We need a six-axis robot arm for loading and unloading machines on the group's own lines. Our automation team will build and look after it, about 60 a year. Bought arms tie us to someone else's cabinet and spare parts, and we already have cabinets with six 200 V servo drives and 24 V for brakes. It has to carry 10 kg at the flange, with the load's centre up to 80 mm ahead of the flange and 50 mm off its axis. Reach is 1.47 m from the waist axis to the wrist centre. I want at least 130°/s on the three main axes and 220°/s on the three wrist axes, at least 290° of turn at the waist, and the tool back on the same point within 0.1 mm.

It bolts to our floor plates: four M16 on a 360 mm square, foot no bigger than 550 mm square. Grippers fit ISO 9409-1-40-4-M6. Keep the arm under 150 kg, because that's what the workshop hoists take. The halls are dry, 5 to 40 °C, with dust and some oil mist, no washing down.

When power goes, every axis has to stay where it is. If the control runs away, the waist, shoulder and elbow must end on something solid that we can renew. It should still know its position after a long shutdown, and greasing and routine upkeep must be possible with the arm bolted down. Aim for €12,000 in parts per arm. How it's made and by whom is up to you.

The designer's answer:

**What the load asks of each joint**

1. The worst static case is the arm stretched out level, with the load 80 mm ahead of the flange. I allow 20 kg for the lower arm, 15 for the elbow, 8 for the forearm and 2.7 for the wrist, centred 0.22, 0.66, 1.11 and 1.38 m from the shoulder. They give 264 N m. The payload adds 98 N × 1.54 m = 151 N m, so the shoulder holds about 415 N m. The same sum about the elbow gives about 176 N m.

2. At the wrist, the load's centre lies √(202² + 50²) = 208 mm from the bend axis. That is 20.4 N m, or about 22 with the wrist's own weight. Roll sees the same when the wrist is bent square. The flange axis needs 98 N × 0.05 m = 5 N m.

**One arm on one side, motors on the joints**

3. The links are 560 mm from shoulder to elbow and 760 mm along the forearm, with the shoulder 130 mm ahead of the waist. A parallel linkage could bring the elbow motor down to the shoulder. It would save 3.9 kg × 9.81 × 0.56 m = 21 N m of 415, for extra links and bearings. It loses.

4. The lower arm sits on one side of the shoulder, and the motor on the other, in line with its reducer. An arm forked round the shoulder would need a second bearing. The elbow brings the forearm back over the waist's middle plane. Its roll axis lies 160 mm above the elbow axis, which clears the elbow drum's radius of 85 plus the roll case's half height of 60.

5. Wrist motors in the elbow would need nested shafts and bevel gears. Putting the bend and flange motors (1.15 and 0.6 kg) out on the forearm and wrist costs 9.81 × (1.15 × 0.59 + 0.6 × 0.75) = 11 N m at the shoulder. The cost aim settles it: standard motors, one belt, no bevel gears.

**Motor and reducer for each axis**

6. The three main axes get cycloidal reducers, whose own bearings carry the links. The wrist axes get strain wave units, all of size 20.

| Axis | Needs, N m | Motor × ratio × efficiency | Reducer, N m | Rated, N m |
|---|---|---|---|---|
| Shoulder | 415 | 4.8 × 121 × 0.8 = 465 | 600 | 460 |
| Elbow | 176 | 3.2 × 81 × 0.8 = 207 | 245 | 205 |
| Roll, bend | 22 | 0.64 × 80 × 0.7 = 36 | 24 | 24 |
| Flange | 5 | 0.32 × 50 × 0.7 = 11 | 17 | 11 |

7. The waist carries no weight in its turning direction; it accelerates about 60 kg m², of which the payload is 10 × 1.67² = 28. Reaching 163°/s in 0.3 s takes 60 × 2.84 / 0.3 = 570 N m, against a peak of 820. The reducer's 490 N m is a continuous rating, so its starting limit has to be confirmed with the supplier.

**A waist that cables can pass**

8. A motor in line with the waist would block the cables. It stands 82.5 mm behind the axis instead. A pinion of 25 teeth drives a gear of 85 on a hollow reducer of 32.54 to 1, 110.6 to 1 in all. A fixed tube of 33 mm bore takes the three trunks of 11, 11 and 9 mm.

9. Past the waist the harness runs outside. The in-line motors close the shoulder and elbow bores, and hollow drives there would cost more. Clips, grommets or grips hold the leads on both sides of each joint they cross. The flange motor's leads lie as a flat coil of two turns at the bend axis and pass through its hollow pivot.

**Links that must not twist**

10. The forearm's plane is 82 mm from the middle of the lower arm. Elbow, forearm, wrist and payload, 36 kg, therefore twist it with about 29 N m, and the payload swung out sideways adds 98 × 0.208 = 20 N m. An open ribbed channel is weak in twist, so the arm is a closed box, 55 mm thick with walls of 7 mm or more.

11. At 60 a year, sand casting suits the large links. Die casting tools would not pay. The lower arm milled from solid would start as a block of about 37 kg, and its closed room could not be cut. The moving castings are A356 aluminium, to spare the joints. The base does not move and is cast iron.

**Ends of travel**

12. Waist, shoulder and elbow end on screwed polyurethane buffers, struck 1° past the controller's range. The motors could reach 5,000 rpm, so the three main drives' own speed limit is set at 3,000, and the blows are worked out for that. At 163°/s a waist runaway carries ½ × 60 × 2.84² = 242 J, and the motor, pushing on, adds 820 × 0.0125 / 0.226 = 45 J. Crushing a 25 mm buffer by half means a mean force of 23 kN; I estimate a peak of 42 kN. The stop is therefore a 42CrMo4 wedge, screwed to the base. The shoulder strikes harder, because its motor is stronger and the weight pushes on too. With 53 kg m², rotor included, that is ½ × 53 × 2.58² + (1,380 + 415) × 0.020 / 0.122 = 470 J, or a mean of 23.5 kN over 20 mm. I allow a peak of three times as much, 70 kN, since cast aluminium forgives less than the steel wedge. It acts 29 mm above the lower arm's face. A boss 40 mm thick would see about 180 MPa at its root, past the 165 at which A356-T6 yields. The boss is therefore 60 mm thick and sees about 95 MPa, or 140 with the notch of its root. That leaves the shoulder 62° of backward travel, 8° less than the thinner boss would. The wrist axes are limited by the controller alone.

**Upkeep on the floor plate**

13. A cell on a small board in the base keeps the encoders' turn counts. The board hangs on a hatch held by two screws. Waist grease goes in on the turntable and leaves at a plug in the pedestal's side. Pins or gauge blades reset each axis's zero.

**Making**

- Sand cast, then milled: base, turntable, shoulder bracket, lower arm, elbow housing, forearm. Most walls get 1.5° of draft and seats 3 mm of stock.
- Turned: motor adapters, roll housing and shaft, cable tube, input cap, pivot sleeve, nose ring, tool flange. The wrist body is turned, then milled.
- Hobbed, hardened and ground: the waist gears, in 16MnCr5.
- Laser cut: covers, connector and junction plates, hatch, motor plate, gasket, lead grip.
- Etched and fitted with components: battery board.
- Milled: deck ring and waist stop.
- Bought: motors with brakes and absolute encoders, reducers, bearings, seals, belt and pulleys, buffers, connectors, lifting eyes, pins, screws.

**Assembly**

1. Fit deck ring, waist stop and buffers to the base.
2. Build the turret with the waist reducer, lower it in and bolt the reducer from below. Add the cable tube, connector plate, hatch and waist motor.
3. Fit the shoulder reducer, adapter, junction plug and motor. Anchor the base, then fit the lower arm.
4. Build the elbow on the bench, bolt it on, and push in the roll cartridge.
5. Build forearm and wrist on the bench. Push the forearm into the cartridge, screw it on from behind, then fit the roll motor through the elbow's rear window.
6. Grease, clip the harness and set the zeros.

**Check against the brief**

- Payload 10 kg: not shown yet. Rated torque covers it at a standstill, but on estimated weights; the links have to be weighed, and the motors' load over a working cycle worked out, before release. The reducers' tilting moments are to be confirmed with their suppliers. The margins are thin, about 10% at the shoulder and 8% at roll and bend.
- Reach: met as rounded. It is 1,466 mm, with the elbow 3° short of straight, where its range ends.
- Speed: met by ratio and motor speed. The slowest main axis is the shoulder at 148°/s, the slowest wrist axis the roll at 250°/s. For that the roll and bend motors run at up to 3,600 rpm, above their rated 3,000 but under the 5,000 allowed.
- Waist turn: met, 330°.
- Return within 0.1 mm: missed when the approach changes side. The waist gears' 0.16 mm of play gives 0.16 / 63.75 / 32.54 × 1,590 = 0.12 mm at the flange. From one side: to be tested. The control program therefore ends every waist move from the same side, which costs a little cycle time. The reducers' own lost motion comes on top, at the shoulder and elbow too when the weight passes over the joint. It has to be had from the suppliers and added in; those axes may need the same approach.
- Mass: about 135 kg by estimate, to be weighed.
- Floor and foot: met, 18 mm holes on the 360 mm square, foot 490 mm. Peak shoulder torque alone, acting across the corners, pulls one anchor with 1,380 / 0.51 = 2.7 kN. A runaway onto the shoulder's buffer pulls it for an instant with 8,500 / 0.51 = 17 kN, against a proof load of about 90 kN for an M16 of class 8.8.
- Tool flange: met, ISO 9409-1-40-4-M6. Supply: 200 V motors and 24 V brakes suit the cabinets' voltages; whether their drives can feed the shoulder motor's 8.2 A, 25 at peak, and read these encoders is still to be asked of the automation team.
- Holding without power: a spring brake on every motor; holding torque to be tested. The bend axis is held through its belt, so a broken belt lets the wrist drop. The upkeep plan therefore renews the belt every 10,000 hours, and after two years at the latest, and has the wrist propped before anyone works under it. No arm is released without that plan, nor without the waist's approach in its control program.
- Runaway: buffers on all three main axes, to be tested. No arm is released until its three main drives are limited to 3,000 rpm. By estimate the lower arm's cast shoulder stop stays below yield in a full runaway, at 140 of 165 MPa; afterwards it is inspected and the buffer renewed. The waist's blow also lands on the turntable's cast lug. At three times the mean, 69 kN, its root sees 69,000 × 27 / (40 × 42² / 6) = 158 MPa, and with its notch more than 165, so the lug must be made thicker. The elbow's cast stop has still to be worked out. The shoulder's blow, 70 × 0.122 = 8.5 kN m about its axis, also tilts the waist reducer, whose supplier has to confirm that its bearing stands it.
- Position memory: provided; cell life to be tested. Opening the junction plug or a motor lead loses the counts behind it.
- Upkeep in place: met for the cell and for the grease of the three main reducers. Met, but slowly, for the wrist's strain wave units, which have no grease ports and must be opened. That can be done on the floor plate: roll through the elbow's rear window, bend under the belt cover, flange from the front. Each joint then comes off its brake, so the wrist is propped first and the zero reset afterwards.
- 5 to 40 °C, dust and oil mist: seals and sealed arm connectors are provided; to be tested. The harness is exposed, and with the arm far back the elbow's loop can lean on the waist motor. That stays open: the loop must be led clear or the motor given a guard.
- €12,000 in parts: not costed; quotes for the bought and made parts have to be added up before release. Standard drives, sand castings, flat covers and the outside harness serve it; the waist's gear pair, cut specially for this arm, works against it.

design.py (build123d, millimetres) builds the pieces and their assembly, and ends with product, the parts list, where each made piece names the folder of its shop programs. Its other words: bodies: what moves as one, the first standing still; joins: how the copies of a body hold; joints: a tree, each at 0 in the pose drawn; couples: gears, screws, belts and cables; cables: drawn only; order: each copy with the way it comes from, and how far; show: about six seconds of the product at work; stands: false if it is held, hung or bolted down; mounted: what a wall, door or bench holds; carries: the load of its use; yearly: how many are made in a year; spec: the ratings, loads, sizes and flows of such a product; drives: what moves each axis; tools: tool points with their payload; unit: two parts of one bought reducer or screw. Part 1 of 5:

FILE: design.py
"""Six-axis industrial robot arm: 10 kg at 1.47 m, bare servo motors, outside harness."""

import math
from functools import cache
from typing import NamedTuple

from build123d import *


# ---------------------------------------------------------------- axes and pose
SHOULDER_X, SHOULDER_Z = 130, 290
ARM_LENGTH, ELBOW_OFFSET, FOREARM_LENGTH = 560, 160, 760
WAIST_TURN, ARM_LEAN, FOREARM_RISE = 42, 28, 26
WAIST_RANGE, SHOULDER_RANGE, ELBOW_RANGE = (-165, 165), (-62, 95), (-75, 85)

# ---------------------------------------------------------------- shop standards
STOCK, DRAFT, CORE_PRINT = 3, 1.5, 25  # castings
LEAD_IN, SEAL_LEAD_IN, PLAY = 0.5, 1, 0.04  # chamfer on seats, and where an O-ring enters; what comes off a spigot's diameter
EDGE_BREAK = 0.3  # square edges that a hand meets are broken so far
CLOSE_PLAY, WIDE_PLAY, TIGHT = 0.02, 0.16, 0.02  # the same where a spigot centres a motor or a tool, and where it only seals; the interference of an inner ring or a pin's shank
SLIDE, FLOAT = 0.01, 0.4  # an outer ring's play in its H7 seat, and its end float
PITCH = {3: 0.5, 4: 0.7, 5: 0.8, 6: 1, 8: 1.25, 10: 1.5, 12: 1.75, 14: 1.5}  # coarse, but for the drain plug
TAP_DRILL = {3: 2.5, 4: 3.3, 5: 4.2, 6: 5, 8: 6.8, 10: 8.5, 12: 10.2, 14: 12.5}
CLEARANCE = {3: 3.4, 4: 4.5, 5: 5.5, 6: 6.6, 8: 9, 10: 11}
CAP_HEAD = {3: 5.5, 4: 7, 5: 8.5, 6: 10, 8: 13, 10: 16}  # ISO 4762
BUTTON_HEAD = {3: (5.7, 1.65), 4: (7.6, 2.2), 5: (9.5, 2.75), 6: (10.5, 3.3), 8: (14, 4.4)}  # ISO 7380
HEX_KEY = {3: 2.5, 4: 3, 5: 4, 6: 5, 8: 6, 10: 8}
COUNTERBORE = {3: 6, 4: 7.5, 5: 9.5, 6: 11, 8: 14, 10: 17}
DOWEL = {4: 10, 8: 20}  # ISO 2338: lengths
DIAMOND_LAND, DIAMOND_WAIST = {4: 0.8, 8: 1.6}, {4: 3, 8: 6}  # a diamond pin bears on two lands, and takes up 0.09 either way toward its pilot
WASHERS = {4: (4.3, 9, 0.8), 8: (8.4, 16, 1.6)}  # ISO 7089
SPRING_WASHER = (6.1, 11.8, 1.6)  # DIN 127 B, M6, pressed flat
DRILL_POINT, JIG_POINT = 140, 118
MAIN_POWER, WRIST_POWER, SIGNAL, THIN = 8, 5.5, 5, 4  # the leads' diameters
CORD, GROOVE_DEPTH, GROOVE_WIDTH = 2, 1.6, 2.8  # O-rings, squeezed by a fifth
SEAL_WASHERS, SEAL_WASHER_THICK, SPOT_FACE = {6: (6.7, 10), 8: (8.7, 13)}, 1, (16, 2)  # bonded seals: bore, outside; their seat in a cast face

UP, DOWN = Location(), Rot(180, 0, 0)
NEAR, FAR = Rot(90, 0, 0), Rot(-90, 0, 0)
FRONT, BACK = Rot(0, 90, 0), Rot(0, -90, 0)
STANDING = (Align.CENTER, Align.CENTER, Align.MIN)
CENTRE = ((0, 0),)


class Holes(NamedTuple):
    """Like holes in one face, whose z points out of the metal. Tapped ones are drawn at the thread's diameter."""

    face: Location
    at: tuple
    d: float
    depth: float
    kind: str = "drill"  # or "tap", "ream"
    through: bool = False
    sink: tuple = (0, 0)  # counterbore: diameter, depth
    deeper: float = 0  # the tap drill breaks through at this depth
    point: float = DRILL_POINT

    @property
    def drill(self):
        return TAP_DRILL[self.d] if self.kind == "tap" else self.d - 0.2 * (self.kind == "ream")

    @property
    def drilled(self):
        """How deep the drill's full diameter goes."""
        if self.through:
            return self.depth + 0.5
        return self.deeper or self.depth + (2.5 * PITCH[self.d] if self.kind == "tap" else self.kind == "ream")

    def seats(self):
        """Where the screws' heads bear."""
        return [self.face * Pos(x, y, -self.sink[1]) for x, y in self.at]


class Bore(NamedTuple):
    """A stepped round seat: (diameter, depth) from its mouth inward. The steps in lead_ins are chamfered."""

    face: Location
    steps: tuple
    lead_ins: tuple = (0,)
    chamfer: float = LEAD_IN


class Slot(NamedTuple):
    """A milled notch or seat along the x of a face whose z points out of the metal."""

    face: Location
    ends: tuple
    width: float
    depth: float
    corner: float = 0  # without one, its ends are half round


def ring(count, circle, start=0):
    return polar(circle, [start + 360 * k / count for k in range(count)])


def polar(circle, angles):
    return tuple((circle / 2 * math.cos(math.radians(a)), circle / 2 * math.sin(math.radians(a))) for a in angles)


def grid(xs, ys):
    return tuple((x, y) for x in xs for y in ys)


def tapped(face, at, size, depth, **more):
    return Holes(face, at, size, depth, "tap", **more)


def clear(face, at, size, depth, sunk=0):
    return Holes(face, at, CLEARANCE[size], depth, through=True, sink=(COUNTERBORE[size], sunk) if sunk else (0, 0))


def dowelled(face, at, d, through=0):
    """Reamed for half a dowel, or through this much metal."""
    return Holes(face, at, d, through or DOWEL[d] / 2 + 1, "ream", through=bool(through))


def section(points):
    """Half the section of a round piece, from (radius, z) or (radius, z, chamfer)."""
    with BuildSketch(Plane.XZ) as sketch:
        Polygon(*chamfered(points), align=None)
    return sketch.sketch


def chamfered(points):
    out = []
    for before, here, after in zip([points[-1], *points], points, [*points[1:], points[0]]):
        for other in (before, after) if len(here) > 2 else ():
            share = here[2] / math.dist(here[:2], other[:2])
            out.append((here[0] + (other[0] - here[0]) * share, here[1] + (other[1] - here[1]) * share))
        out += [here] * (len(here) == 2)
    return out


def spun(points):
    return Solid.revolve(Face(Wire.make_polygon([(r, 0, z) for r, z in chamfered(points)])), 360, Axis.Z)


def drill(*patterns):
    """Cuts hole patterns into the part that is being built."""
    for holes in patterns:
        r, tip = holes.d / 2, holes.drill / 2
        mouth = [(holes.sink[0] / 2, 0), (holes.sink[0] / 2, -holes.sink[1]), (r, -holes.sink[1])] if holes.sink[0] else [(r, 0)]
        if holes.through:
            end = [(r, -holes.drilled), (0, -holes.drilled)]
        else:
            step = [(r, -holes.depth), (tip, -holes.depth)] if tip < r else []
            end = [*step, (tip, -holes.drilled), (0, -holes.drilled - tip / math.tan(math.radians(holes.point / 2)))]
        cutter = spun([(0, 0), *mouth, *end])
        add([holes.face * Pos(x, y) * cutter for x, y in holes.at], mode=Mode.SUBTRACT)


def bore(*seats):
    """Cuts stepped seats into the part that is being built."""
    for seat in seats:
        points, top = [(0, 0)], 0
        for k, (d, depth) in enumerate(seat.steps):
            points += [(d / 2 + seat.chamfer, -top), (d / 2, -top - seat.chamfer)] if k in seat.lead_ins else [(d / 2, -top)]
            points, top = [*points, (d / 2, -depth)], depth
        add(seat.face * spun([*points, (0, -top)]), mode=Mode.SUBTRACT)


def mill(*slots):
    """Cuts notches and seats into the part that is being built."""
    for slot in slots:
        x0, x1 = slot.ends
        with BuildSketch(mode=Mode.PRIVATE) as sketch:
            with Locations(((x0 + x1) / 2, 0)):
                RectangleRounded(x1 - x0, slot.width, slot.corner) if slot.corner else SlotOverall(x1 - x0, slot.width)
        extrude(slot.face * sketch.sketch, -slot.depth, mode=Mode.SUBTRACT)


def panel(x0, x1, y0, y1, radius):
    """A rounded rectangle between these limits."""
    with BuildSketch() as sketch:
        with Locations(((x0 + x1) / 2, (y0 + y1) / 2)):
            RectangleRounded(x1 - x0, y1 - y0, radius)
    return sketch.sketch


def across(y):
    """The plane at y in which side outlines are drawn: x to the right, z up, its normal toward -y."""
    return Plane.XZ.offset(-y)


def fall(height):
    """How far a wall of this height falls back by the draft."""
    return abs(height) * math.tan(math.radians(DRAFT))


def drafted(face, y0, y1, draft=DRAFT):
    """A side outline carried from y0 to y1, shrinking by the draft."""
    start = across(y0) * face.faces()[0]
    start = start if start.normal_at().Y * (y1 - y0) > 0 else -start
    return Solid.extrude_taper(start, (0, y1 - y0, 0), draft)


def edges_at(part, axis, value):
    return part.edges().filter_by(lambda e: all(abs((e @ t).dot(axis.direction) - value) < 1e-4 for t in (0, 0.3, 1)))


# ---------------------------------------------------------------- bought drive units; catalogue sizes
class Servo(NamedTuple):
    frame: float
    spigot: float
    circle: float
    screw: int
    flange: float
    shaft: float
    shaft_length: float
    shaft_screw: int
    key: float
    stator: float  # lengths of the three sections
    brake: float
    encoder: float
    plug: tuple  # diameter, length
    grams: int

    @property
    def bolts(self):
        return ring(4, self.circle, 45)

    @property
    def length(self):
        return self.stator + self.brake + self.encoder

    @property
    def plugs(self):
        """Where the power lead and the encoder lead end."""
        if self.frame == 40:
            return [(x, self.frame / 2 + 3.5, self.stator / 3 + self.plug[1]) for x in (-6, 6)]  # on its side, pointing back
        return [(-self.frame / 2 - self.plug[1], 0, z) for z in (self.stator + self.brake / 2, self.length - self.encoder / 2)]


class Cycloid(NamedTuple):
    outer: float
    pilot: float
    length: float
    flange: tuple  # from, to, measured from the output face
    case_bolts: tuple
    case_screw: int
    output: float
    output_bolts: tuple
    output_screw: int
    hollow: float

    @property
    def dowel(self):
        """Between two groups of the output's screws."""
        return ((-math.hypot(*self.output_bolts[0]), 0),)

    @property
    def register(self):
        """The ground step at the case's back that centres the motor."""
        return self.pilot - 7


SERVO_100 = Servo(100, 95, 115, 8, 10, 19, 50, 6, 6, 102, 38, 28, (22, 22), 5900)
SERVO_90 = Servo(88, 80, 100, 6, 10, 16, 40, 6, 5, 84, 38, 34, (20, 22), 3900)
SERVO_60 = Servo(60, 50, 70, 4, 6.5, 11, 25, 4, 4, 48, 30, 19, (10, 4), 1150)
SERVO_40 = Servo(40, 30, 46, 3, 6, 8, 20, 3, 3, 56, 32, 22, (9, 16), 600)
SPIGOT_HEIGHT, SHAFT_SHOULDER, KEY_ROOM = 3, 4, 0.3


def groups(circle, spread):
    return polar(circle, [a + s for a in (0, 120, 240) for s in spread])


WAIST_RV = Cycloid(222, 182, 70, (36, 54), ring(8, 204, 22.5), 8, 150, groups(110, (-25, 0, 25)), 10, 40)
SHOULDER_RV = Cycloid(183, 150, 69.5, (22, 40), ring(16, 167), 8, 128, groups(90, (-25, 0, 25)), 10, 24)
ELBOW_RV = Cycloid(133, 113, 62, (22, 38), ring(12, 123), 5, 80, groups(62, (-30, 0, 30)), 8, 22)
RV_NOSE, RV_SEAT, RV_REGISTER = 8, 4, 5  # the carrier stands out of the case, and sinks into its link; the length of the register

# Flat strain wave units of size 20, measured from the output face
WAVE_OUTER, WAVE_NOSE, WAVE_OUTPUT, WAVE_PILOT, WAVE_BOSS = 70, 56, 42, 57, 14
WAVE_STEP, WAVE_SHOULDER, WAVE_LENGTH, WAVE_RECESS, WAVE_HUB, WAVE_FLOOR = 2, 10, 26, 1.5, 14, 11.6
WAVE_BOLTS, WAVE_OUTPUT_BOLTS, TOOL_BOLTS, WAVE_DOWEL = ring(8, 63), ring(6, 30), ring(6, 17), ((0, 17),)

# Ball bearings and lip seals: bore, outside, width
CENTRE_BEARING, ROLL_BEARING, PIVOT_BEARING, INPUT_BEARING = (50, 65, 7), (50, 72, 12), (55, 72, 9), (12, 21, 5)
TUBE_SEAL, INPUT_SEAL, ROLL_SEAL = (40, 52, 7), (30, 42, 7), (55, 72, 8)

# ---------------------------------------------------------------- end stops, zero marks and cable clips
# Axes 1 to 3 end on screwed buffers of 90 Shore A polyurethane, whose whole faces are struck just past the controller's range.
OVERRUN = 1  # degrees
BUFFER_D, BUFFER_LENGTH, BUFFER_STUD, BUFFER_Y = 40, 40, (8, 12), -26  # shoulder and elbow
STOP_BOSS_TOP, STOP_BOSS_ROOTS = -4, (6, 4)  # the lower arm carries them on two cast bosses
BLOCK_BUFFER, BLOCK_BUFFER_PLATE, BLOCK_BUFFER_BOLTS = (50, 40, 25), 2, ((-10, -10), (10, 10))  # waist
BLOCK_BUFFER_HOLES = clear(Pos(0, 0, BLOCK_BUFFER[2]), BLOCK_BUFFER_BOLTS, 5, BLOCK_BUFFER[2], sunk=BLOCK_BUFFER[2] - BLOCK_BUFFER_PLATE)
# At its zero, each axis lines up two reamed holes for a pin (1, 3 and 5) or two notches for a gauge blade (2, 4 and 6).
WAIST_PIN, ZERO_PIN, NOTCH = 12, 6, 5
BUNDLE_CLIP, TRUNK_CLIP, ELBOW_CLIP, FLARE_CLIP, ROLL_CLIP, FORK_CLIP, CLIP_FOOT = 18, 20, 12, 10, 10, 8, 1.6  # P-clips, whose cushions squeeze their leads


def struck(angle, aside, *radii):
    """Points of a line that runs beside the radius at this angle, so far to its anticlockwise side."""
    c, s = math.cos(math.radians(angle)), math.sin(math.radians(angle))
    return [(r * c - aside * s, r * s + aside * c) for r in radii]


class Buffer(NamedTuple):
    """A round buffer in the lower arm's side outline, seen from its joint's axis."""

    angle: float  # of the radius to which it stands square
    radius: float
    ahead: float  # its face, beyond that radius
    side: int  # 1 if it strikes anticlockwise

    def face(self, turn, *radii, back=0):
        """The line of its face when the arm has turned so far and run over; back moves it toward its foot."""
        return struck(self.angle + turn + self.side * OVERRUN, self.side * (self.ahead - back), *radii)

    def foot(self, *radii, proud=0):
        return struck(self.angle, self.side * (self.ahead - BUFFER_LENGTH + proud), *radii)

    def seat(self, z):
        """Its place on the drafted flank of its boss, for the joint at z."""
        (x, h), = self.foot(self.radius)
        return Pos(x, BUFFER_Y, z + h) * Rot(0, 90 - 90 * self.side - self.angle, 0) * Rot(-DRAFT, 0, 0)


def notch(face, inner, rim, depth):
    return Slot(face, (inner, rim + NOTCH + 2), NOTCH, depth)


def clip_loop(d):
    """Where a P-clip's leads run, seen from its screw."""
    return (0, d / 2 + 9, d / 2 + 1.5)


# ---------------------------------------------------------------- base
PLATE, PLATE_THICK, PLATE_CORNER, ANCHOR_SQUARE = 490, 12, 50, 360
PEDESTAL_R, PEDESTAL_TOP, PEDESTAL_WALL = 197, 115, 11
LEDGE_R, LEDGE_Z = 170, 93
WEB_Z, WEB_THICK, WEB_RIB = 40, 11, 9
BOSS_R, BOSS_BOTTOM, BOSS_TOP = 84, 36, 62
GUSSET_THICK, GUSSET_FOOT, GUSSET_TOP = 13, 236, 106
BOX_X, BOX_HALF, BOX_WALL, BOX_SILL = -212, 115, 12, PLATE_THICK + 4
BOX_WINDOW, BOX_MIDDLE = (170, 56, 10), 62  # width, height, corner
DECK_R, DECK_BORE, DECK_THICK, DECK_CIRCLE = 208, 244, 20, 368
DECK_BOLTS, DECK_DOWELS = polar(DECK_CIRCLE, range(-150, 180, 30)), polar(DECK_CIRCLE, (45, 135))  # the twelfth place is the stop's
# The waist's stop is a steel wedge whose foot lies in a notch of the deck, screwed to the connector box
STOP_FOOT, STOP_NOSE, STOP_HEIGHT, STOP_ROOT, STOP_PLAY = (172, 256, 100), 204, 63, 3, 0.4  # the foot: from, to, width
STOP_BOLTS = (*grid((186,), (-38, 38)), *grid((201,), (-22, 22)))
STOP_TURN, STOP_BUFFER_R, LUG_HALF = 180 - WAIST_RANGE[1] - OVERRUN, 226, 21  # the turntable's lug meets a buffer so far off the stop's middle
WAIST_ZERO = ((-43, 139),)  # on the motors' side, open to above
# The waist's spent grease leaves the reducer through its carrier and runs out along a bead on one rib
DRAIN_TURN, DRAIN_R, DRAIN_D, DRAIN_Z, DRAIN_BEAD, DRAIN_RING_R, DRAIN_PLUG = 60, 60, 8, 46, 24, 7, (14, 10)
DRAIN = polar(2 * DRAIN_R, (DRAIN_TURN,))
EARTH_AT, LUG_THICK, LUG_BARREL = (-112, -45), 1, (17, 0, 4.2)
TRUNK_CLIP_X, TRUNK_CLIP_Y = -104, 52  # the trunks pass here, square to the sockets
WAIST_GEAR_Z = BOSS_TOP - RV_SEAT
TUBE_D, TUBE_BORE, TUBE_LENGTH, TUBE_FLANGE, TUBE_BOLTS = 40, 33, 152, (70, 6), ring(3, 56, 60)
TUBE_GROOVE = 34
PANEL, PANEL_THICK, PANEL_BOLTS = (204, 88), 3, grid((-36, 36), (-93, 0, 93))
SOCKETS, SOCKET_HOLE, SOCKET_BOLTS = ((0, -59), (0, 59)), 42, grid((-19.85, 19.85), (-19.85, 19.85))  # MIL-DTL-5015, shell 28
BOARD, BOARD_THICK, BOARD_POST = (48, 60), 1.6, 8  # between the sockets
BOARD_BOLTS, BOARD_PLUG, HOLDER_X = grid((-20, 20), (-26, 26)), (14, 16), -6
HATCH, HATCH_WINDOW = (PANEL[1], 66), (52, 62)  # the board comes out on a hatch, which the plate's two middle screws hold

BOX_FACE = Pos(BOX_X, 0, BOX_MIDDLE) * BACK
BASE_UNDER = Pos(0, 0, BOSS_BOTTOM) * DOWN
ANCHOR_HOLES = Holes(Pos(0, 0, 0) * DOWN, ring(4, ANCHOR_SQUARE * math.sqrt(2), 45), 18, PLATE_THICK, through=True)  # M16 anchors
BASE_SEAT = Bore(Pos(0, 0, BOSS_TOP), ((WAIST_RV.output, RV_SEAT), (TUBE_D, BOSS_TOP - BOSS_BOTTOM + 1)))
BASE_TUBE_MOUTH = Bore(BASE_UNDER, ((TUBE_D, SEAL_LEAD_IN + 1),), chamfer=SEAL_LEAD_IN)
BASE_CARRIER_DOWEL = dowelled(Pos(0, 0, WAIST_GEAR_Z), WAIST_RV.dowel, 8)
BASE_CARRIER_HOLES = clear(BASE_UNDER, WAIST_RV.output_bolts, 10, WAIST_GEAR_Z - BOSS_BOTTOM)
BASE_DRAINS = Holes(Pos(0, 0, WEB_Z) * DOWN, ring(4, 270, 45), 7, WEB_THICK, through=True)
BASE_EARTH_TAP = tapped(Pos(0, 0, WEB_Z + WEB_THICK), (EARTH_AT,), 6, WEB_THICK, through=True, sink=(16, 1.5))
BASE_TUBE_TAPS = tapped(BASE_UNDER, TUBE_BOLTS, 5, 11)
BASE_CLIP_TAPS = tapped(Pos(0, 0, WEB_Z) * DOWN, tuple((TRUNK_CLIP_X + clip_loop(d)[1], side * TRUNK_CLIP_Y) for d, side in ((TRUNK_CLIP, -1), (FLARE_CLIP, 1))), 4, WEB_THICK, through=True)
BASE_GREASE_HOLE = Holes(Pos(0, 0, WAIST_GEAR_Z), DRAIN, DRAIN_D, WAIST_GEAR_Z - DRAIN_Z)
BASE_GREASE_TAP = tapped(Rot(0, 0, DRAIN_TURN) * Pos(PEDESTAL_R, 0, DRAIN_Z) * FRONT * Rot(0, 0, 90), CENTRE, DRAIN_PLUG[0], DRAIN_PLUG[1] + 4, deeper=PEDESTAL_R - DRAIN_R + DRAIN_D / 2 + 2, point=JIG_POINT)
STOP_PLACE = Pos(0, 0, PEDESTAL_TOP) * Rot(0, 0, 180)
BASE_STOP_TAPS = tapped(STOP_PLACE, STOP_BOLTS, 10, 18)
BASE_DECK_TAPS = tapped(Pos(0, 0, PEDESTAL_TOP), DECK_BOLTS, 8, 16)
BASE_DECK_DOWELS = dowelled(Pos(0, 0, PEDESTAL_TOP), DECK_DOWELS, 8)
BASE_PANEL_TAPS = tapped(BOX_FACE, PANEL_BOLTS, 5, 9)
DECK_HOLES = clear(Pos(0, 0, DECK_THICK), DECK_BOLTS, 8, DECK_THICK, sunk=12)
DECK_DOWEL_HOLES = dowelled(Pos(0, 0, DECK_THICK), DECK_DOWELS, 8, through=DECK_THICK)
DECK_ZERO_HOLE = Holes(Pos(0, 0, DECK_THICK), WAIST_ZERO, WAIST_PIN, 12, "ream")
STOP_HOLES = clear(Pos(0, 0, DECK_THICK), STOP_BOLTS, 10, DECK_THICK, sunk=10.5)
STOP_TAPS = [tapped(Rot(0, 0, side * STOP_TURN) * Pos(STOP_BUFFER_R, -side * (LUG_HALF + BLOCK_BUFFER[2]), STOP_HEIGHT - BLOCK_BUFFER[1] / 2) * face, BLOCK_BUFFER_BOLTS, 5, 11, point=JIG_POINT) for side, face in ((-1, NEAR), (1, FAR))]
TUBE_HOLES = clear(Pos(0, 0, -TUBE_FLANGE[1]) * DOWN, TUBE_BOLTS, 5, TUBE_FLANGE[1])
PANEL_HOLES = clear(Pos(0, 0, PANEL_THICK), PANEL_BOLTS, 5, PANEL_THICK)
PANEL_TAPS = tapped(Pos(0, 0, PANEL_THICK), tuple((x + u, y + v) for x, y in SOCKETS for u, v in SOCKET_BOLTS), 3, PANEL_THICK, through=True)
HATCH_HOLES = PANEL_HOLES._replace(at=tuple(p for p in PANEL_BOLTS if p[1] == 0))
HATCH_TAPS = PANEL_TAPS._replace(at=BOARD_BOLTS)

# ---------------------------------------------------------------- turntable and waist gears
HUB_R, SLAB_BOTTOM, SLAB_TOP, PAD_TOP = 119, 138, 178, 180
SLAB_R, SLAB_HALF, SLAB_BACK = 188, 154, -30
LUG_R, LUG_ROOT = 255, 14  # the lug's flanks lie flat against the waist's buffers
FIXTURE_HOLE = ((92, -103),)  # locates the casting while it is machined
MOTOR_SEAT_BACK, MOTOR_SEAT_HALF, PAD_HALF, PAD_FRONT = -137, 70, 51, 170
SEAT_RIBS, SEAT_RIB_THICK, SEAT_RIB_FOOT = (-122, -70), 9, 100
EYES, EYE_TURN = ((-8, -136), (-74, 136)), 35
EAR = (-96, 114)  # its back and inner edge: it carries the far eye clear of the junction plug
MODULE, PINION_TEETH, GEAR_TEETH, BACKLASH = 1.5, 25, 85, 0.08
GEAR_Z, GEAR_WIDTH, GEAR_BORE, GEAR_BOLTS = 140, 15, 56, ring(6, 70)
PINION_WIDTH, PINION_HUB = 19, 28
CHAMBER_D, CHAMBER_WALL, CHAMBER_TOP, PINION_ROOM, PINION_FLOOR = 172, 9, 158, 48, 129
BRACKET_BOLTS, BRACKET_DOWELS = grid((-22, 45, 155), (-39, 39)), ((80, 0), (155, 0))
BRACKET_SINK = (18, 9 + WASHERS[8][2])  # for hardened washers; flange sealant under the bracket keeps the grease in
WAIST_MOTOR_X = -MODULE * (PINION_TEETH + GEAR_TEETH) / 2
HUB_BOTTOM = WAIST_GEAR_Z + WAIST_RV.flange[1]
HUB_SEAT = WAIST_RV.length - WAIST_RV.flange[1] + 2
MOTOR_RING_R = SERVO_90.spigot / 2 - 1.5  # an O-ring under the waist motor's spigot
PINION_LENGTH = SERVO_90.shaft_length - SHAFT_SHOULDER + 2
UPPER_BEARING_Z, LOWER_BEARING_Z = CHAMBER_TOP + 1, WAIST_GEAR_Z + 52

HUB_FACE, PAD_FACE = Pos(0, 0, HUB_BOTTOM) * DOWN, Pos(0, 0, PAD_TOP)
WAIST_MOTOR = Pos(WAIST_MOTOR_X, 0, PAD_TOP)
UPPER_SEAT = UPPER_BEARING_Z + CENTRE_BEARING[2] + FLOAT - HUB_BOTTOM
TABLE_SEAT = Bore(HUB_FACE, ((WAIST_RV.pilot, HUB_SEAT), (CHAMBER_D, CHAMBER_TOP - HUB_BOTTOM), (CENTRE_BEARING[1] + SLIDE, UPPER_SEAT), (60, UPPER_SEAT + 2), (44, PAD_TOP - HUB_BOTTOM + 1)), (0, 2), SEAL_LEAD_IN)
TABLE_SEAL_SEAT = Bore(PAD_FACE, ((TUBE_SEAL[1], TUBE_SEAL[2]),))
TABLE_MOTOR_SEAT = Bore(WAIST_MOTOR, ((SERVO_90.spigot, SPIGOT_HEIGHT + GROOVE_DEPTH), (PINION_ROOM, PAD_TOP - PINION_FLOOR)))
TABLE_CASE_TAPS = tapped(HUB_FACE, WAIST_RV.case_bolts, 8, 16)
TABLE_MOTOR_TAPS = tapped(WAIST_MOTOR, SERVO_90.bolts, 6, 13)
TABLE_INNER_HOLES = Holes(Pos(0, 0, CHAMBER_TOP) * DOWN, BRACKET_BOLTS[:4], CLEARANCE[8], PAD_TOP - CHAMBER_TOP, through=True, sink=BRACKET_SINK)
TABLE_OUTER_HOLES = Holes(Pos(0, 0, SLAB_BOTTOM) * DOWN, BRACKET_BOLTS[4:], CLEARANCE[8], PAD_TOP - SLAB_BOTTOM, through=True, sink=(BRACKET_SINK[0], CHAMBER_TOP - SLAB_BOTTOM + BRACKET_SINK[1]))
TABLE_DOWEL_HOLES = dowelled(PAD_FACE, BRACKET_DOWELS, 8)
TABLE_EYE_TAPS = tapped(Pos(0, 0, SLAB_TOP), EYES, 12, 26, sink=(32, 2))
TABLE_ZERO_HOLE = Holes(Pos(0, 0, SLAB_TOP), WAIST_ZERO, WAIST_PIN, SLAB_TOP - SLAB_BOTTOM, "ream", through=True)
TABLE_FIXTURE_HOLE = TABLE_ZERO_HOLE._replace(at=FIXTURE_HOLE, sink=(24, 14))
TABLE_GREASE_TAPS = tapped(Pos(0, 0, SLAB_TOP), grid((42,), (-70, 70)), 8, 14, sink=SPOT_FACE, deeper=SLAB_TOP - CHAMBER_TOP + 1)  # inlet and vent
GEAR_HOLES = clear(Pos(0, 0, GEAR_WIDTH), GEAR_BOLTS, 5, GEAR_WIDTH, sunk=5.5)

# ---------------------------------------------------------------- shoulder bracket
DRUM_R, BRACKET_HALF, BRACKET_BACK, BRACKET_FRONT, BRACKET_TOP = 99, 48, -33, 167, 322
BRACKET_PARTING, BRACKET_POCKET = -38, (-23, 27, 205, 294, 10)
SHOULDER_BUFFERS = (Buffer(109, 137, 0, 1), Buffer(61, 122, BUFFER_LENGTH / 2, -1))  # for the two ends of the range
BUTTRESS_R, BUTTRESS_BOTTOM, BUTTRESS_ROOT = 148, 182, 4  # the front one meets a buttress as wide as the drum, the rear one a seat in the top
SHOULDER_CLIP_TURN, SHOULDER_CLIP_Y, SHOULDER_CLIP_FLAT = 26, 9, 0.6  # the harness's clip, on a flat high on the drum's front
CABLE_WAY, TRUNK_GROMMET = 44, (22, 12)  # bore, which grips the three trunks, and length
BRACKET_RECESS, BRACKET_ARCH = (60, 211, 24, 44), (88, 133, 189)  # x, z, diameter, depth; from, to, top
CARRIER_Y = -58  # the output faces of the shoulder and elbow reducers
ADAPTER_THICK, ADAPTER_PILOT, ADAPTER_GROOVE = 12, 10, -5
SHOULDER_ADAPTER, SHOULDER_ADAPTER_BOLTS, SHOULDER_ADAPTER_CLIP = 186, ring(5, 168), polar(168, (50,))
JUNCTION, JUNCTION_THICK, JUNCTION_Z, JUNCTION_X = (64, 138), 5, 251, 3
JUNCTION_BOLTS, HOOD_BOLTS, HOOD_CUT = grid((-8, 8), (-62, 62)), grid((-16, 16), (-51.5, 51.5)), (35, 86)  # for a housing of size 16B

SHOULDER_GEAR = Pos(SHOULDER_X, CARRIER_Y, SHOULDER_Z) * FAR
SHOULDER_BACK = Pos(SHOULDER_X, BRACKET_HALF, SHOULDER_Z) * FAR
JUNCTION_FACE = Pos(JUNCTION_X, BRACKET_HALF, JUNCTION_Z) * FAR
SHOULDER_RECESS = CARRIER_Y + SHOULDER_RV.flange[1] + BRACKET_HALF
BRACKET_SEAT = Bore(Pos(SHOULDER_X, -BRACKET_HALF, SHOULDER_Z) * NEAR, ((SHOULDER_RV.outer + 2, SHOULDER_RECESS), (SHOULDER_RV.pilot, 2 * BRACKET_HALF + 0.5)), (0, 1), SEAL_LEAD_IN)
BRACKET_BACK_SEAT = Bore(SHOULDER_BACK, ((SHOULDER_RV.pilot, SEAL_LEAD_IN + 1),), chamfer=SEAL_LEAD_IN)
BRACKET_NOTCH = notch(BRACKET_SEAT.face, SHOULDER_RV.outer / 2 - NOTCH, DRUM_R, 4)
BRACKET_CABLE_WAY = Bore(PAD_FACE * DOWN, ((CABLE_WAY, BRACKET_POCKET[2] - PAD_TOP + 6),))
BRACKET_STOP_SEAT = Slot(BRACKET_SEAT.face * Rot(0, 0, SHOULDER_BUFFERS[0].angle - SHOULDER_RANGE[0] + OVERRUN) * Pos(0, -BUFFER_D / 2), (DRUM_R + 6, DRUM_R + 86), BUFFER_D, BRACKET_HALF, 11)
BRACKET_CLIP_TAP = tapped(Pos(SHOULDER_X, 0, SHOULDER_Z) * Rot(0, 90 - SHOULDER_CLIP_TURN, 0) * Pos(0, SHOULDER_CLIP_Y, DRUM_R - SHOULDER_CLIP_FLAT - fall(SHOULDER_CLIP_Y - BRACKET_PARTING)) * Rot(-DRAFT, 0, 0), CENTRE, 4, 8, point=JIG_POINT)
BRACKET_CASE_TAPS = tapped(SHOULDER_GEAR * Pos(0, 0, SHOULDER_RV.flange[1]) * DOWN, SHOULDER_RV.case_bolts, 8, 15)
BRACKET_ADAPTER_TAPS = tapped(SHOULDER_BACK, SHOULDER_ADAPTER_BOLTS, 8, 16)
BRACKET_JUNCTION_TAPS = tapped(JUNCTION_FACE, JUNCTION_BOLTS, 4, 10)
BRACKET_FOOT_TAPS = tapped(PAD_FACE * DOWN, BRACKET_BOLTS, 8, 14)
BRACKET_DOWEL_HOLES = dowelled(PAD_FACE * DOWN, BRACKET_DOWELS, 8)
JUNCTION_HOLES = clear(Pos(0, 0, JUNCTION_THICK), JUNCTION_BOLTS, 4, JUNCTION_THICK)
JUNCTION_TAPS = tapped(Pos(0, 0, JUNCTION_THICK), HOOD_BOLTS, 4, JUNCTION_THICK, through=True)

# ---------------------------------------------------------------- lower arm; z runs from the shoulder to the elbow
ARM_OUTER, ARM_PARTING, ARM_INNER, ARM_EDGE = -110, -84, -55, 10
ARM_FOOT_R, ARM_HEAD_R = 88, 50
ARM_FRONT_EDGE = ((40, 135), (33, 280), (34, 470))
ARM_BACK_EDGE = ((-76, 420), (-93, 250), (-99, 130))
GROOVE_DEEP = 12
LOWER_GROOVES = [((-67 + 22 * k, 163), (-62 + 21 * k, 266)) for k in range(4)]
FOOT_GROOVES = [((-67 + 22 * k, 127), (-67 + 22 * k, 139)) for k in range(4)]
UPPER_GROOVES = [((-59 + 20.5 * k, 302), (-46 + 17.5 * k, 432)) for k in range(4)]
LOWER_GROOVE_WIDTH, UPPER_GROOVE_WIDTH = 15, 12
ARM_ROOM, ARM_WALL = ((-87, 165), (25, 165), (23, 432), (-63, 432), (-79, 284)), 7  # the link is a closed box round this room
ARM_PRINTS, ARM_PRINT_D, ARM_POST, ARM_POST_D = ((-29, 212), (-24, 372)), 36, (-28, 284), 20  # the core's prints; a post for the earth screw
ELBOW_BUFFERS = (Buffer(-132, 90, BUFFER_LENGTH / 2, -1), Buffer(-80, 90, BUFFER_LENGTH / 2, 1))  # for the two ends of the range
ELBOW_ZERO = polar(156, (-106,))  # from the elbow's axis
SHOULDER_BOSS_R, ELBOW_BOSS_R = ((113, 163), (100, 147)), (68, 113)  # how far the bosses' flanks reach
SHOULDER_BOSS_NOSE, SHOULDER_BOSS_HEEL = (50, 166), (0, 104)
ARM_CLIP_AT, LOOP_CLIP_AT = (-66, 309), (-70, 286)  # the screws of the harness's clip on the front edge (y, z, and of the elbow leads' clip on the outer face
ARM_SEAT_Y = CARRIER_Y + RV_SEAT
ARM_BOSSES = ((0, SHOULDER_RV.output + 16), (ARM_LENGTH, ELBOW_RV.output + 12))
TIE_Z, TIE_WIDTH, TIE_THICK, TIE_BUNDLE, TIE_BUNDLE_R = 437, 4.8, 1.3, (38, -113), 9.2

ARM_SEATS = [Bore(Pos(0, ARM_SEAT_Y, z) * FAR, ((unit.output, RV_SEAT),)) for z, unit in ((0, SHOULDER_RV), (ARM_LENGTH, ELBOW_RV))]
ARM_DOWEL_HOLES = [dowelled(Pos(0, CARRIER_Y, z) * FAR, unit.dowel, 8) for z, unit in ((0, SHOULDER_RV), (ARM_LENGTH, ELBOW_RV))]
ARM_BUFFER_TAPS = [tapped(buffer.seat(z), CENTRE, BUFFER_STUD[0], BUFFER_STUD[1] + 1, point=JIG_POINT) for z, buffers in ((0, SHOULDER_BUFFERS), (ARM_LENGTH, ELBOW_BUFFERS)) for buffer in buffers]
FRONT_SLOPE = (ARM_FRONT_EDGE[2][0] - ARM_FRONT_EDGE[1][0]) / (ARM_FRONT_EDGE[2][1] - ARM_FRONT_EDGE[1][1])
ARM_FRONT = Plane((ARM_FRONT_EDGE[1][0] + FRONT_SLOPE * (ARM_CLIP_AT[1] - ARM_FRONT_EDGE[1][1]) - fall(ARM_CLIP_AT[0] - ARM_PARTING), *ARM_CLIP_AT), (-FRONT_SLOPE, 0, -1), (1, fall(1), -FRONT_SLOPE)).location
ARM_CLIP_TAP = tapped(ARM_FRONT, CENTRE, 4, ARM_WALL + 4, through=True)
ARM_LOOP_TAP = tapped(Pos(0, ARM_OUTER, 0) * NEAR, (LOOP_CLIP_AT,), 4, 8)
ARM_NOTCH = notch(Pos(0, ARM_INNER, 0) * FAR, ARM_FOOT_R - 8, ARM_FOOT_R, 8)
ARM_ZERO_HOLE = Holes(Pos(0, STOP_BOSS_TOP, ARM_LENGTH) * FAR, tuple((x, -z) for x, z in ELBOW_ZERO), ZERO_PIN, 12, "ream")
ARM_EARTH_TAP = tapped(Pos(ARM_POST[0], ARM_INNER, ARM_POST[1]) * FAR, CENTRE, 6, 14, sink=BASE_EARTH_TAP.sink)
ARM_SHOULDER_HOLES = clear(Pos(0, ARM_OUTER, 0) * NEAR, SHOULDER_RV.output_bolts, 10, CARRIER_Y - ARM_OUTER, sunk=22)
ARM_ELBOW_HOLES = clear(Pos(0, ARM_OUTER, ARM_LENGTH) * NEAR, ELBOW_RV.output_bolts, 8, CARRIER_Y - ARM_OUTER, sunk=20)
ARM_GREASE_TAPS = tapped(Pos(0, ARM_OUTER, 0) * NEAR, ((0, 0), (0, ARM_LENGTH)), 8, 14, sink=SPOT_FACE, deeper=CARRIER_Y - ARM_OUTER + 1)

# ---------------------------------------------------------------- elbow housing; x runs along the forearm
ELBOW_R, BLOCK_BACK, BLOCK_FRONT, BLOCK_TOP = 85, -48, 118, 262
ELBOW_CHIN = ((BLOCK_FRONT, 55), (84, -52), (40, -72))
BLOCK_NEAR, BLOCK_FAR, DRUM_FAR, BLOCK_SLOPE = -48, 80, 35, (82, 124)
DRUM_STEP = 2  # the adapter's seat stands so far off the drum
CASE_NEAR, CASE_FAR, CASE_BACK, CASE_FRONT, CASE_HALF = -78, 60, 12, 225, 60
CASE_HEEL = ((CASE_BACK, 138), (62, 111), (119, ELBOW_OFFSET - CASE_HALF))
ELBOW_WALL, ELBOW_ROOM_FLOOR, CHIN_ROOM_FLOOR = 7, 80, 50
STOP_WAY_Y = STOP_BOSS_TOP + 3  # round the reducer's seat, the near face falls back to here where the arm's boss passes
HEEL_R, HEEL_TOP, HEEL_NOSE = 115, 102, 7  # the rear buffer meets a heel, the front one the chin
ROLL_WINDOW, ROLL_WINDOW_X, ROLL_COVER, ROLL_COVER_BOLTS = 80, BLOCK_BACK + STOCK, (100, 92), grid((-42, 42), (-31, 31))  # the roll motor goes in from behind
ROLL_COVER_SEAT = ROLL_COVER[0] + 4
ELBOW_EYE_X, EYE_BOSS = 150, 38  # the third lifting eye, above the centre of mass
ELBOW_WINDOW, COVER_MARGIN, COVER_THICK = (-20, 90, 148, 234, 14), 17, 2
COVER_BOLTS = grid((-62, 0, 62), (-51, 51))
ELBOW_ADAPTER, ELBOW_ADAPTER_BOLTS, ELBOW_ADAPTER_CLIP = 144, ring(5, 130), polar(130, (180,))
INLINE_PLUG, INLINE_LUG = (38, 13, 12), (9, 2)  # a sealed pair of connectors; its lug's width and thickness
INLINE_HOLE = clear(Pos(0, 0, INLINE_LUG[1]), ((0, INLINE_PLUG[1] + INLINE_LUG[0] / 2),), 3, INLINE_LUG[1])
INLINE_BOLTS = grid((0,), (INLINE_HOLE.at[0][1], -INLINE_HOLE.at[0][1]))  # one for power and one for the encoder lie side by side
ELBOW_PLUGS, ROLL_CLIP_AT = Pos(68, BLOCK_NEAR, 70) * NEAR * Rot(0, 0, -12), (24, 92)
ROLL_FACE, ROLL_FLANGE, ROLL_FLANGE_THICK, ROLL_CIRCLE = 228, 112, 12, 101
ROLL_BOLTS, ROLL_DOWEL = ring(8, ROLL_CIRCLE, 22.5), ((0, -ROLL_CIRCLE / 2),)
ROLL_BODY, ROLL_NOSE, ROLL_NOSE_LENGTH = 88, 86, 22
ROLL_GEAR_X, ROLL_MOTOR_X = 150, 108

ELBOW_GEAR, ELBOW_BACK = Pos(0, CARRIER_Y, 0) * FAR, Pos(0, DRUM_FAR, 0) * FAR
COVER_FACE = Pos(sum(ELBOW_WINDOW[:2]) / 2, BLOCK_FAR, sum(ELBOW_WINDOW[2:4]) / 2) * FAR
ROLL_MOUTH = Pos(ROLL_FACE, 0, ELBOW_OFFSET) * FRONT
ROLL_COVER_FACE = Pos(ROLL_WINDOW_X, 0, ELBOW_OFFSET) * BACK
ELBOW_RECESS = CARRIER_Y + ELBOW_RV.flange[1] - BLOCK_NEAR
ELBOW_SEAT = Bore(Pos(0, BLOCK_NEAR, 0) * NEAR, ((ELBOW_RV.outer + 2, ELBOW_RECESS), (ELBOW_RV.pilot, DRUM_FAR - BLOCK_NEAR + 1)), (0, 1), SEAL_LEAD_IN)
ELBOW_BACK_SEAT = Bore(ELBOW_BACK, ((ELBOW_RV.pilot, SEAL_LEAD_IN + 1),), chamfer=SEAL_LEAD_IN)
ELBOW_ROLL_WINDOW = Bore(ROLL_COVER_FACE, ((ROLL_WINDOW, 13),))
ELBOW_ROLL_SEAT = Bore(ROLL_MOUTH, ((ROLL_BODY, 26),))
ELBOW_CASE_TAPS = tapped(ELBOW_GEAR * Pos(0, 0, ELBOW_RV.flange[1]) * DOWN, ELBOW_RV.case_bolts, 5, 11)
ELBOW_ADAPTER_TAPS = tapped(ELBOW_BACK, ELBOW_ADAPTER_BOLTS, 6, 15)
ELBOW_COVER_TAPS = tapped(COVER_FACE, COVER_BOLTS, 4, 8)
ELBOW_ROLL_TAPS = tapped(ROLL_MOUTH, ROLL_BOLTS, 5, 13)
ELBOW_ROLL_DOWEL = dowelled(ROLL_MOUTH, ROLL_DOWEL, 4)
ELBOW_ROLL_COVER_TAPS = tapped(ROLL_COVER_FACE, ROLL_COVER_BOLTS, 4, ELBOW_WALL - 1, through=True)
ELBOW_EYE_TAP = tapped(Pos(ELBOW_EYE_X, BLOCK_FAR, ELBOW_OFFSET) * FAR, CENTRE, 12, BLOCK_FAR - CASE_FAR + ELBOW_WALL, through=True)
ELBOW_ZERO_HOLE = Holes(Pos(0, DRUM_FAR, 0) * FAR, ARM_ZERO_HOLE.at, ZERO_PIN, DRUM_FAR - STOP_WAY_Y, "ream", through=True)
ELBOW_CLIP_TAP = tapped(Pos(0, BLOCK_NEAR, 0) * NEAR, ((95, 250),), 4, 8)
ROLL_CLIP_TAP = tapped(ELBOW_CLIP_TAP.face, (ROLL_CLIP_AT,), 4, ELBOW_WALL + 2, through=True)
ELBOW_PLUG_TAPS = tapped(ELBOW_PLUGS, INLINE_BOLTS, 3, ELBOW_WALL + 2)
ELBOW_CABLE_HOLE = Holes(Pos(0, BLOCK_NEAR, 0) * NEAR, ((-10, 108),), 16, ELBOW_WALL + 3, through=True)
COVER_HOLES = clear(Pos(0, 0, COVER_THICK), COVER_BOLTS, 4, COVER_THICK)
ROLL_COVER_HOLES = clear(Pos(0, 0, COVER_THICK), ROLL_COVER_BOLTS, 4, COVER_THICK)

# ---------------------------------------------------------------- roll cartridge; z runs forward from the elbow's front face
ROLL_BACK = ROLL_GEAR_X - WAVE_SHOULDER - ROLL_FACE
ROLL_BEARING_Z = -2
NECK_X, NECK_FLANGE, NECK_FLANGE_THICK, NECK_PILOT, NECK_CIRCLE = 264, 82, 12, 46, 68
NECK_BOLTS, NECK_DOWEL = ring(8, NECK_CIRCLE, 22.5), ((0, -NECK_CIRCLE / 2),)
SHAFT_BORE, SHAFT_WEB = 39, 9
SHAFT_LENGTH = NECK_X - ROLL_GEAR_X
ROLL_ADAPTER, ROLL_ADAPTER_THICK = 82, ROLL_GEAR_X - WAVE_LENGTH - ROLL_MOTOR_X

ROLL_HOLES = clear(Pos(0, 0, ROLL_FLANGE_THICK), ROLL_BOLTS, 5, ROLL_FLANGE_THICK)
ROLL_DOWEL_HOLE = dowelled(Pos(0, 0, ROLL_FLANGE_THICK), ROLL_DOWEL, 4, through=ROLL_FLANGE_THICK)
ROLL_NOTCH = notch(Pos(0, 0, ROLL_NOSE_LENGTH) * Rot(0, 0, 90), ROLL_NOSE / 2 - 4.5, ROLL_NOSE / 2, 4)
ROLL_GEAR_TAPS = tapped(Pos(0, 0, ROLL_BACK) * DOWN, WAVE_BOLTS, 3, 9)
ROLL_OUTPUT_HOLES = clear(Pos(0, 0, WAVE_FLOOR), WAVE_OUTPUT_BOLTS, 4, WAVE_FLOOR)  # the shaft is screwed on from inside the flexspline
SHAFT_TAPS = tapped(DOWN, WAVE_OUTPUT_BOLTS, 4, SHAFT_WEB, through=True)
SHAFT_GEAR_DOWEL = dowelled(Pos(0, 0, SHAFT_WEB), WAVE_DOWEL, 4, through=SHAFT_WEB)
SHAFT_HOLES = clear(Pos(0, 0, SHAFT_LENGTH - NECK_FLANGE_THICK) * DOWN, NECK_BOLTS, 5, NECK_FLANGE_THICK, sunk=5.5)
SHAFT_NECK_DOWEL = dowelled(Pos(0, 0, SHAFT_LENGTH), NECK_DOWEL, 4)
SHAFT_NOTCH = notch(Pos(0, 0, SHAFT_LENGTH) * Rot(0, 0, 90), NECK_FLANGE / 2 - 5.5, NECK_FLANGE / 2, NECK_FLANGE_THICK + 0.5)
ROLL_ADAPTER_HOLES = clear(Pos(0, 0, ROLL_ADAPTER_THICK), WAVE_BOLTS, 3, ROLL_ADAPTER_THICK, sunk=8)
ROLL_ADAPTER_TAPS = tapped(Pos(0, 0, ROLL_ADAPTER_THICK), ring(4, SERVO_60.circle, 22.5), 4, 11)

# ---------------------------------------------------------------- forearm; x runs from the elbow, z along the bend axis
NECK_R, NECK_BORE, FLARE_X, BOX_START, THROAT_X, FORK_TIP = 29, 38, 350, 533, 664, 812
FORK_HALF, FORK_GAP, FORK_BOTTOM, BOX_TOP, TIP_TOP, FOREARM_WALL = 53, 31, -73, 66, 53, 7
PORT, PORT_D, PORT_Y, TOP_HOLE_X, TOP_HOLE_D = (469, 8), 26, 36, 537, 14
BELT_FLOOR, BELT_ROOM, MOTOR_WINDOW = -44, (538, FOREARM_LENGTH + 42, -41, 41, 12), (552, 626, -32, 32, 7)

BELT_PITCH, BELT_TEETH, BELT_WIDTH, PULLEY_TEETH, PULLEY_WIDTH, PULLEY_Z = 3, 145, 6, 30, 9.5, -61
MOTOR_PLATE, MOTOR_PLATE_THICK, PLATE_BOLTS = (-47, 58, -38, 38, 12), 6, grid((-40, 48), (-21, 21))
PLATE_FORWARD, PLATE_BACK = 6, 1.5  # the motor slides forward to take the belt over the flanges, and back to tension it
PLUG_WINDOW, PLUG_COVER, PLUG_COVER_BOLTS = (72, 54, 8), (100, 72, 6), grid((-43, 43), (-26, 26))  # a hand's way to the bend motor's plugs
PLUG_COVER_AT = (550, FORK_HALF + 1, 20)  # on a pad on the far side
FLARE_CLIP_AT, FORK_CLIP_AT = (403, 7), ((636, -3),)  # their screws
FOREARM_PLUGS = Pos(574, -FORK_HALF, -14) * NEAR * Rot(0, 0, -24)
BEND_ZERO = ((44, -28),)  # from the bend axis
BELT_COVER, BELT_COVER_THICK, GASKET_THICK, GASKET_FITTED = (BOX_START - 4, FORK_TIP - 3, 1 - FORK_HALF, FORK_HALF - 1, 5), 2, 1, 0.85
BELT_COVER_BOLTS = grid((548, 630, 712, 794), (-47, 47))
# The flange motor's leads pass through the hollow pivot, and wind and unwind as a flat coil in a covered room of the thin cheek
PIVOT_BORE, PIVOT_FLANGE, PIVOT_THICK, PIVOT_SUNK, PIVOT_BOLTS = 39, 59, 2, 2, ring(4, 47, 45)
COIL_ROOM, COIL_TOP, COIL_SQUEEZE = 92, 51, 0.4
LEAD_SHOULDER_Y, LEAD_SHOULDER_R, LEAD_NOSE_R = -35, 12, 2  # the leads enter the room over a round shoulder
COIL_COVER, COIL_COVER_BOLTS = (-52, 50, -48, 48, 5), grid((-34, 34), (-41, 41))
WRIST_HALF = 29.5
COIL_FLOOR = FORK_GAP + PIVOT_BEARING[2]
BEND_MOTOR_X = FOREARM_LENGTH - BELT_PITCH * (BELT_TEETH - PULLEY_TEETH) / 2
INPUT_CAP_THICK = 5

BEND_GEAR = Pos(FOREARM_LENGTH, 0, -WRIST_HALF) * DOWN
BEND_PLATE = Pos(BEND_MOTOR_X, 0, BELT_FLOOR) * DOWN
NECK_FACE, FORK_UNDER = Pos(NECK_X, 0, 0) * BACK, Pos(0, 0, FORK_BOTTOM) * DOWN
PLUG_COVER_FACE = Pos(PLUG_COVER_AT) * FAR
FLARE_SLOPE, FLARE_FALL = (BOX_TOP - NECK_R - 1) / (BOX_START - FLARE_X), math.tan(math.radians(DRAFT))
FLARE_TOP = Plane((*FLARE_CLIP_AT, NECK_R + 1 + FLARE_SLOPE * (FLARE_CLIP_AT[0] - FLARE_X) - FLARE_FALL * FLARE_CLIP_AT[1]), (1, 0, FLARE_SLOPE), (-FLARE_SLOPE, FLARE_FALL, 1)).location
BEND_RECESS = -BELT_FLOOR - WRIST_HALF - WAVE_SHOULDER
FORK_GEAR_SEAT = Bore(Pos(FOREARM_LENGTH, 0, BELT_FLOOR) * DOWN, ((WAVE_OUTER + 2, BEND_RECESS), (WAVE_NOSE, -BELT_FLOOR - FORK_GAP + 1)), (1,))
COIL_FACE = Pos(FOREARM_LENGTH, 0, COIL_TOP)
FORK_PIVOT_SEAT = Bore(COIL_FACE, ((COIL_ROOM, COIL_TOP - COIL_FLOOR), (PIVOT_BEARING[1] + SLIDE, COIL_TOP - FORK_GAP + 1)), (0, 1))
FORK_LEAD_WAY = Slot(COIL_FACE * Rot(0, 0, -90) * Pos(0, THIN / 2 - COIL_ROOM / 2 + 1), (0, FORK_HALF + THIN), THIN, 2 * THIN - COIL_SQUEEZE)  # the cover pinches both leads in it
FORK_LEAD_MOUTH = FORK_LEAD_WAY._replace(ends=(0, THIN / 2 - LEAD_SHOULDER_Y), depth=COIL_TOP - COIL_FLOOR)  # from the shoulder on they are free
LEAD_SHOULDER_X = FORK_LEAD_WAY.face.position.X - FOREARM_LENGTH + THIN / 2 + LEAD_SHOULDER_R
NECK_SEAT = Bore(NECK_FACE, ((NECK_PILOT, 5),))
NECK_TAPS = tapped(NECK_FACE, NECK_BOLTS, 5, NECK_FLANGE_THICK + 3, through=True)
NECK_DOWEL_HOLE = dowelled(NECK_FACE, NECK_DOWEL, 4)
FORK_PLUG_WINDOW = Slot(PLUG_COVER_FACE, (-PLUG_WINDOW[0] / 2, PLUG_WINDOW[0] / 2), PLUG_WINDOW[1], 14, PLUG_WINDOW[2])
FORK_PLUG_COVER_TAPS = tapped(PLUG_COVER_FACE, PLUG_COVER_BOLTS, 4, 13, through=True)
FLARE_CLIP_TAP = tapped(FLARE_TOP, CENTRE, 4, 9, through=True)
FORK_CLIP_TAP = tapped(Pos(0, -FORK_HALF, 0) * NEAR, FORK_CLIP_AT, 4, FOREARM_WALL, through=True)
FORK_PLUG_TAPS = tapped(FOREARM_PLUGS, INLINE_BOLTS, 3, FOREARM_WALL + 3, through=True)
FORK_ZERO_HOLE = Holes(COIL_FACE, BEND_ZERO, ZERO_PIN, COIL_TOP - FORK_GAP, "ream", through=True)
FORK_GEAR_TAPS = tapped(BEND_GEAR * Pos(0, 0, WAVE_SHOULDER), WAVE_BOLTS, 3, WRIST_HALF + WAVE_SHOULDER - FORK_GAP, through=True)
FORK_PLATE_TAPS = tapped(BEND_PLATE, PLATE_BOLTS, 4, 12, through=True)
FORK_COVER_TAPS = tapped(FORK_UNDER, BELT_COVER_BOLTS, 4, 9)
FORK_COIL_TAPS = tapped(COIL_FACE, COIL_COVER_BOLTS, 3, 7)
FORK_CABLE_HOLE = Holes(Pos(0, 0, BOX_TOP), ((TOP_HOLE_X, 0),), TOP_HOLE_D, 12, through=True)
MOTOR_PLATE_HOLES = tapped(Pos(0, 0, MOTOR_PLATE_THICK), SERVO_60.bolts, 4, MOTOR_PLATE_THICK, through=True)
BELT_COVER_HOLES = clear(Pos(0, 0, BELT_COVER_THICK), BELT_COVER_BOLTS, 4, BELT_COVER_THICK)
PLUG_COVER_HOLES = clear(Pos(0, 0, COVER_THICK), PLUG_COVER_BOLTS, 4, COVER_THICK)
PIVOT_HOLES = clear(Pos(0, 0, COIL_FLOOR + PIVOT_THICK), PIVOT_BOLTS, 3, COIL_FLOOR + PIVOT_THICK - WRIST_HALF + PIVOT_SUNK, sunk=4.5)
COIL_COVER_HOLES = clear(Pos(0, 0, COVER_THICK), COIL_COVER_BOLTS, 3, COVER_THICK)
COIL_COVER_ZERO = clear(Pos(0, 0, COVER_THICK), BEND_ZERO, ZERO_PIN, COVER_THICK)
INPUT_CAP_HOLES = clear(Pos(0, 0, INPUT_CAP_THICK), WAVE_BOLTS, 3, INPUT_CAP_THICK)

# ---------------------------------------------------------------- wrist; x runs from the bend axis to the tool
WRIST_BACK, WRIST_FRONT, WRIST_SIDE, WRIST_NECK_R, NOSE_X, NOSE_FACE = -40, 50, 35, 29, 74, 82
CHANNEL_HALF, CHANNEL_RELIEF, FLANGE_MOTOR_X = 21, 6, 46
WRIST_COVER_THICK, WRIST_COVER_BOLTS = 1.5, grid((-32, 24), (-25, 25))
GRIP_THICK, GRIP_SQUEEZE = 10, 0.5  # a rubber block under the cover holds the motor's leads
NOSE_RING_LENGTH, FLANGE_ZERO = 18, Rot(0, 0, 112.5)
TOOL_D, TOOL_THICK, TOOL_RECESS, TOOL_RECESS_DEEP, TOOL_CIRCLE = 50, 14, 25, 10, 40  # ISO 9409-1-40-4-M6
FLANGE_GEAR_X = NOSE_FACE + WAVE_LENGTH

FLANGE_GEAR = Pos(FLANGE_GEAR_X, 0, 0) * BACK
WRIST_PIVOT_SEAT = Bore(Pos(0, 0, WRIST_HALF), ((PIVOT_BEARING[0], PIVOT_SUNK), (PIVOT_BORE, WRIST_HALF - CHANNEL_HALF + 1)))
WRIST_PIVOT_TAPS = tapped(Pos(0, 0, WRIST_HALF - PIVOT_SUNK), PIVOT_BOLTS, 3, WRIST_HALF - PIVOT_SUNK - CHANNEL_HALF, through=True)
WRIST_LEAD_WAY = Slot(Pos(0, 0, WRIST_HALF) * Rot(0, 0, 180), (0, 2 * THIN - WRIST_BACK), 2 * THIN, PIVOT_SUNK + THIN - COIL_SQUEEZE / 2)  # the pivot's sleeve pinches both leads in it
WRIST_GEAR_SEAT = Bore(Pos(0, 0, -WRIST_HALF) * DOWN, ((WAVE_BOSS, WRIST_HALF - CHANNEL_HALF + 1),))
WRIST_GEAR_HOLES = clear(Pos(0, 0, -CHANNEL_HALF), WAVE_OUTPUT_BOLTS, 4, WRIST_HALF - CHANNEL_HALF, sunk=4.5)
WRIST_DOWEL_HOLE = dowelled(WRIST_GEAR_SEAT.face, WAVE_DOWEL, 4, through=WRIST_HALF - CHANNEL_HALF)
WRIST_ZERO_HOLE = Holes(Pos(0, 0, WRIST_HALF), BEND_ZERO, ZERO_PIN, 8, "ream")
WRIST_MOTOR_HOLES = clear(Pos(NOSE_FACE + WAVE_RECESS, 0, 0) * FRONT, SERVO_40.bolts, 3, NOSE_FACE + WAVE_RECESS - FLANGE_MOTOR_X, sunk=26.5)
WRIST_NOSE_TAPS = tapped(Pos(NOSE_FACE, 0, 0) * FRONT, WAVE_BOLTS, 3, NOSE_FACE - NOSE_X, through=True)
WRIST_COVER_TAPS = tapped(Pos(0, WRIST_SIDE, 0) * FAR, WRIST_COVER_BOLTS, 3, 8)
WRIST_COVER_HOLES = clear(Pos(0, 0, WRIST_COVER_THICK), WRIST_COVER_BOLTS, 3, WRIST_COVER_THICK)
NOSE_RING_HOLES = clear(Pos(0, 0, NOSE_RING_LENGTH), WAVE_BOLTS, 3, NOSE_RING_LENGTH, sunk=11)
NOSE_NOTCH = notch(Pos(0, 0, NOSE_RING_LENGTH) * FLANGE_ZERO, TOOL_D / 2 - NOTCH, WAVE_OUTER / 2 + 1, 4)
TOOL_HOLES = clear(Pos(0, 0, TOOL_THICK - TOOL_RECESS_DEEP), TOOL_BOLTS, 4, TOOL_THICK - TOOL_RECESS_DEEP)
TOOL_TAPS = tapped(Pos(0, 0, TOOL_THICK), ring(4, TOOL_CIRCLE, 45), 6, 9)
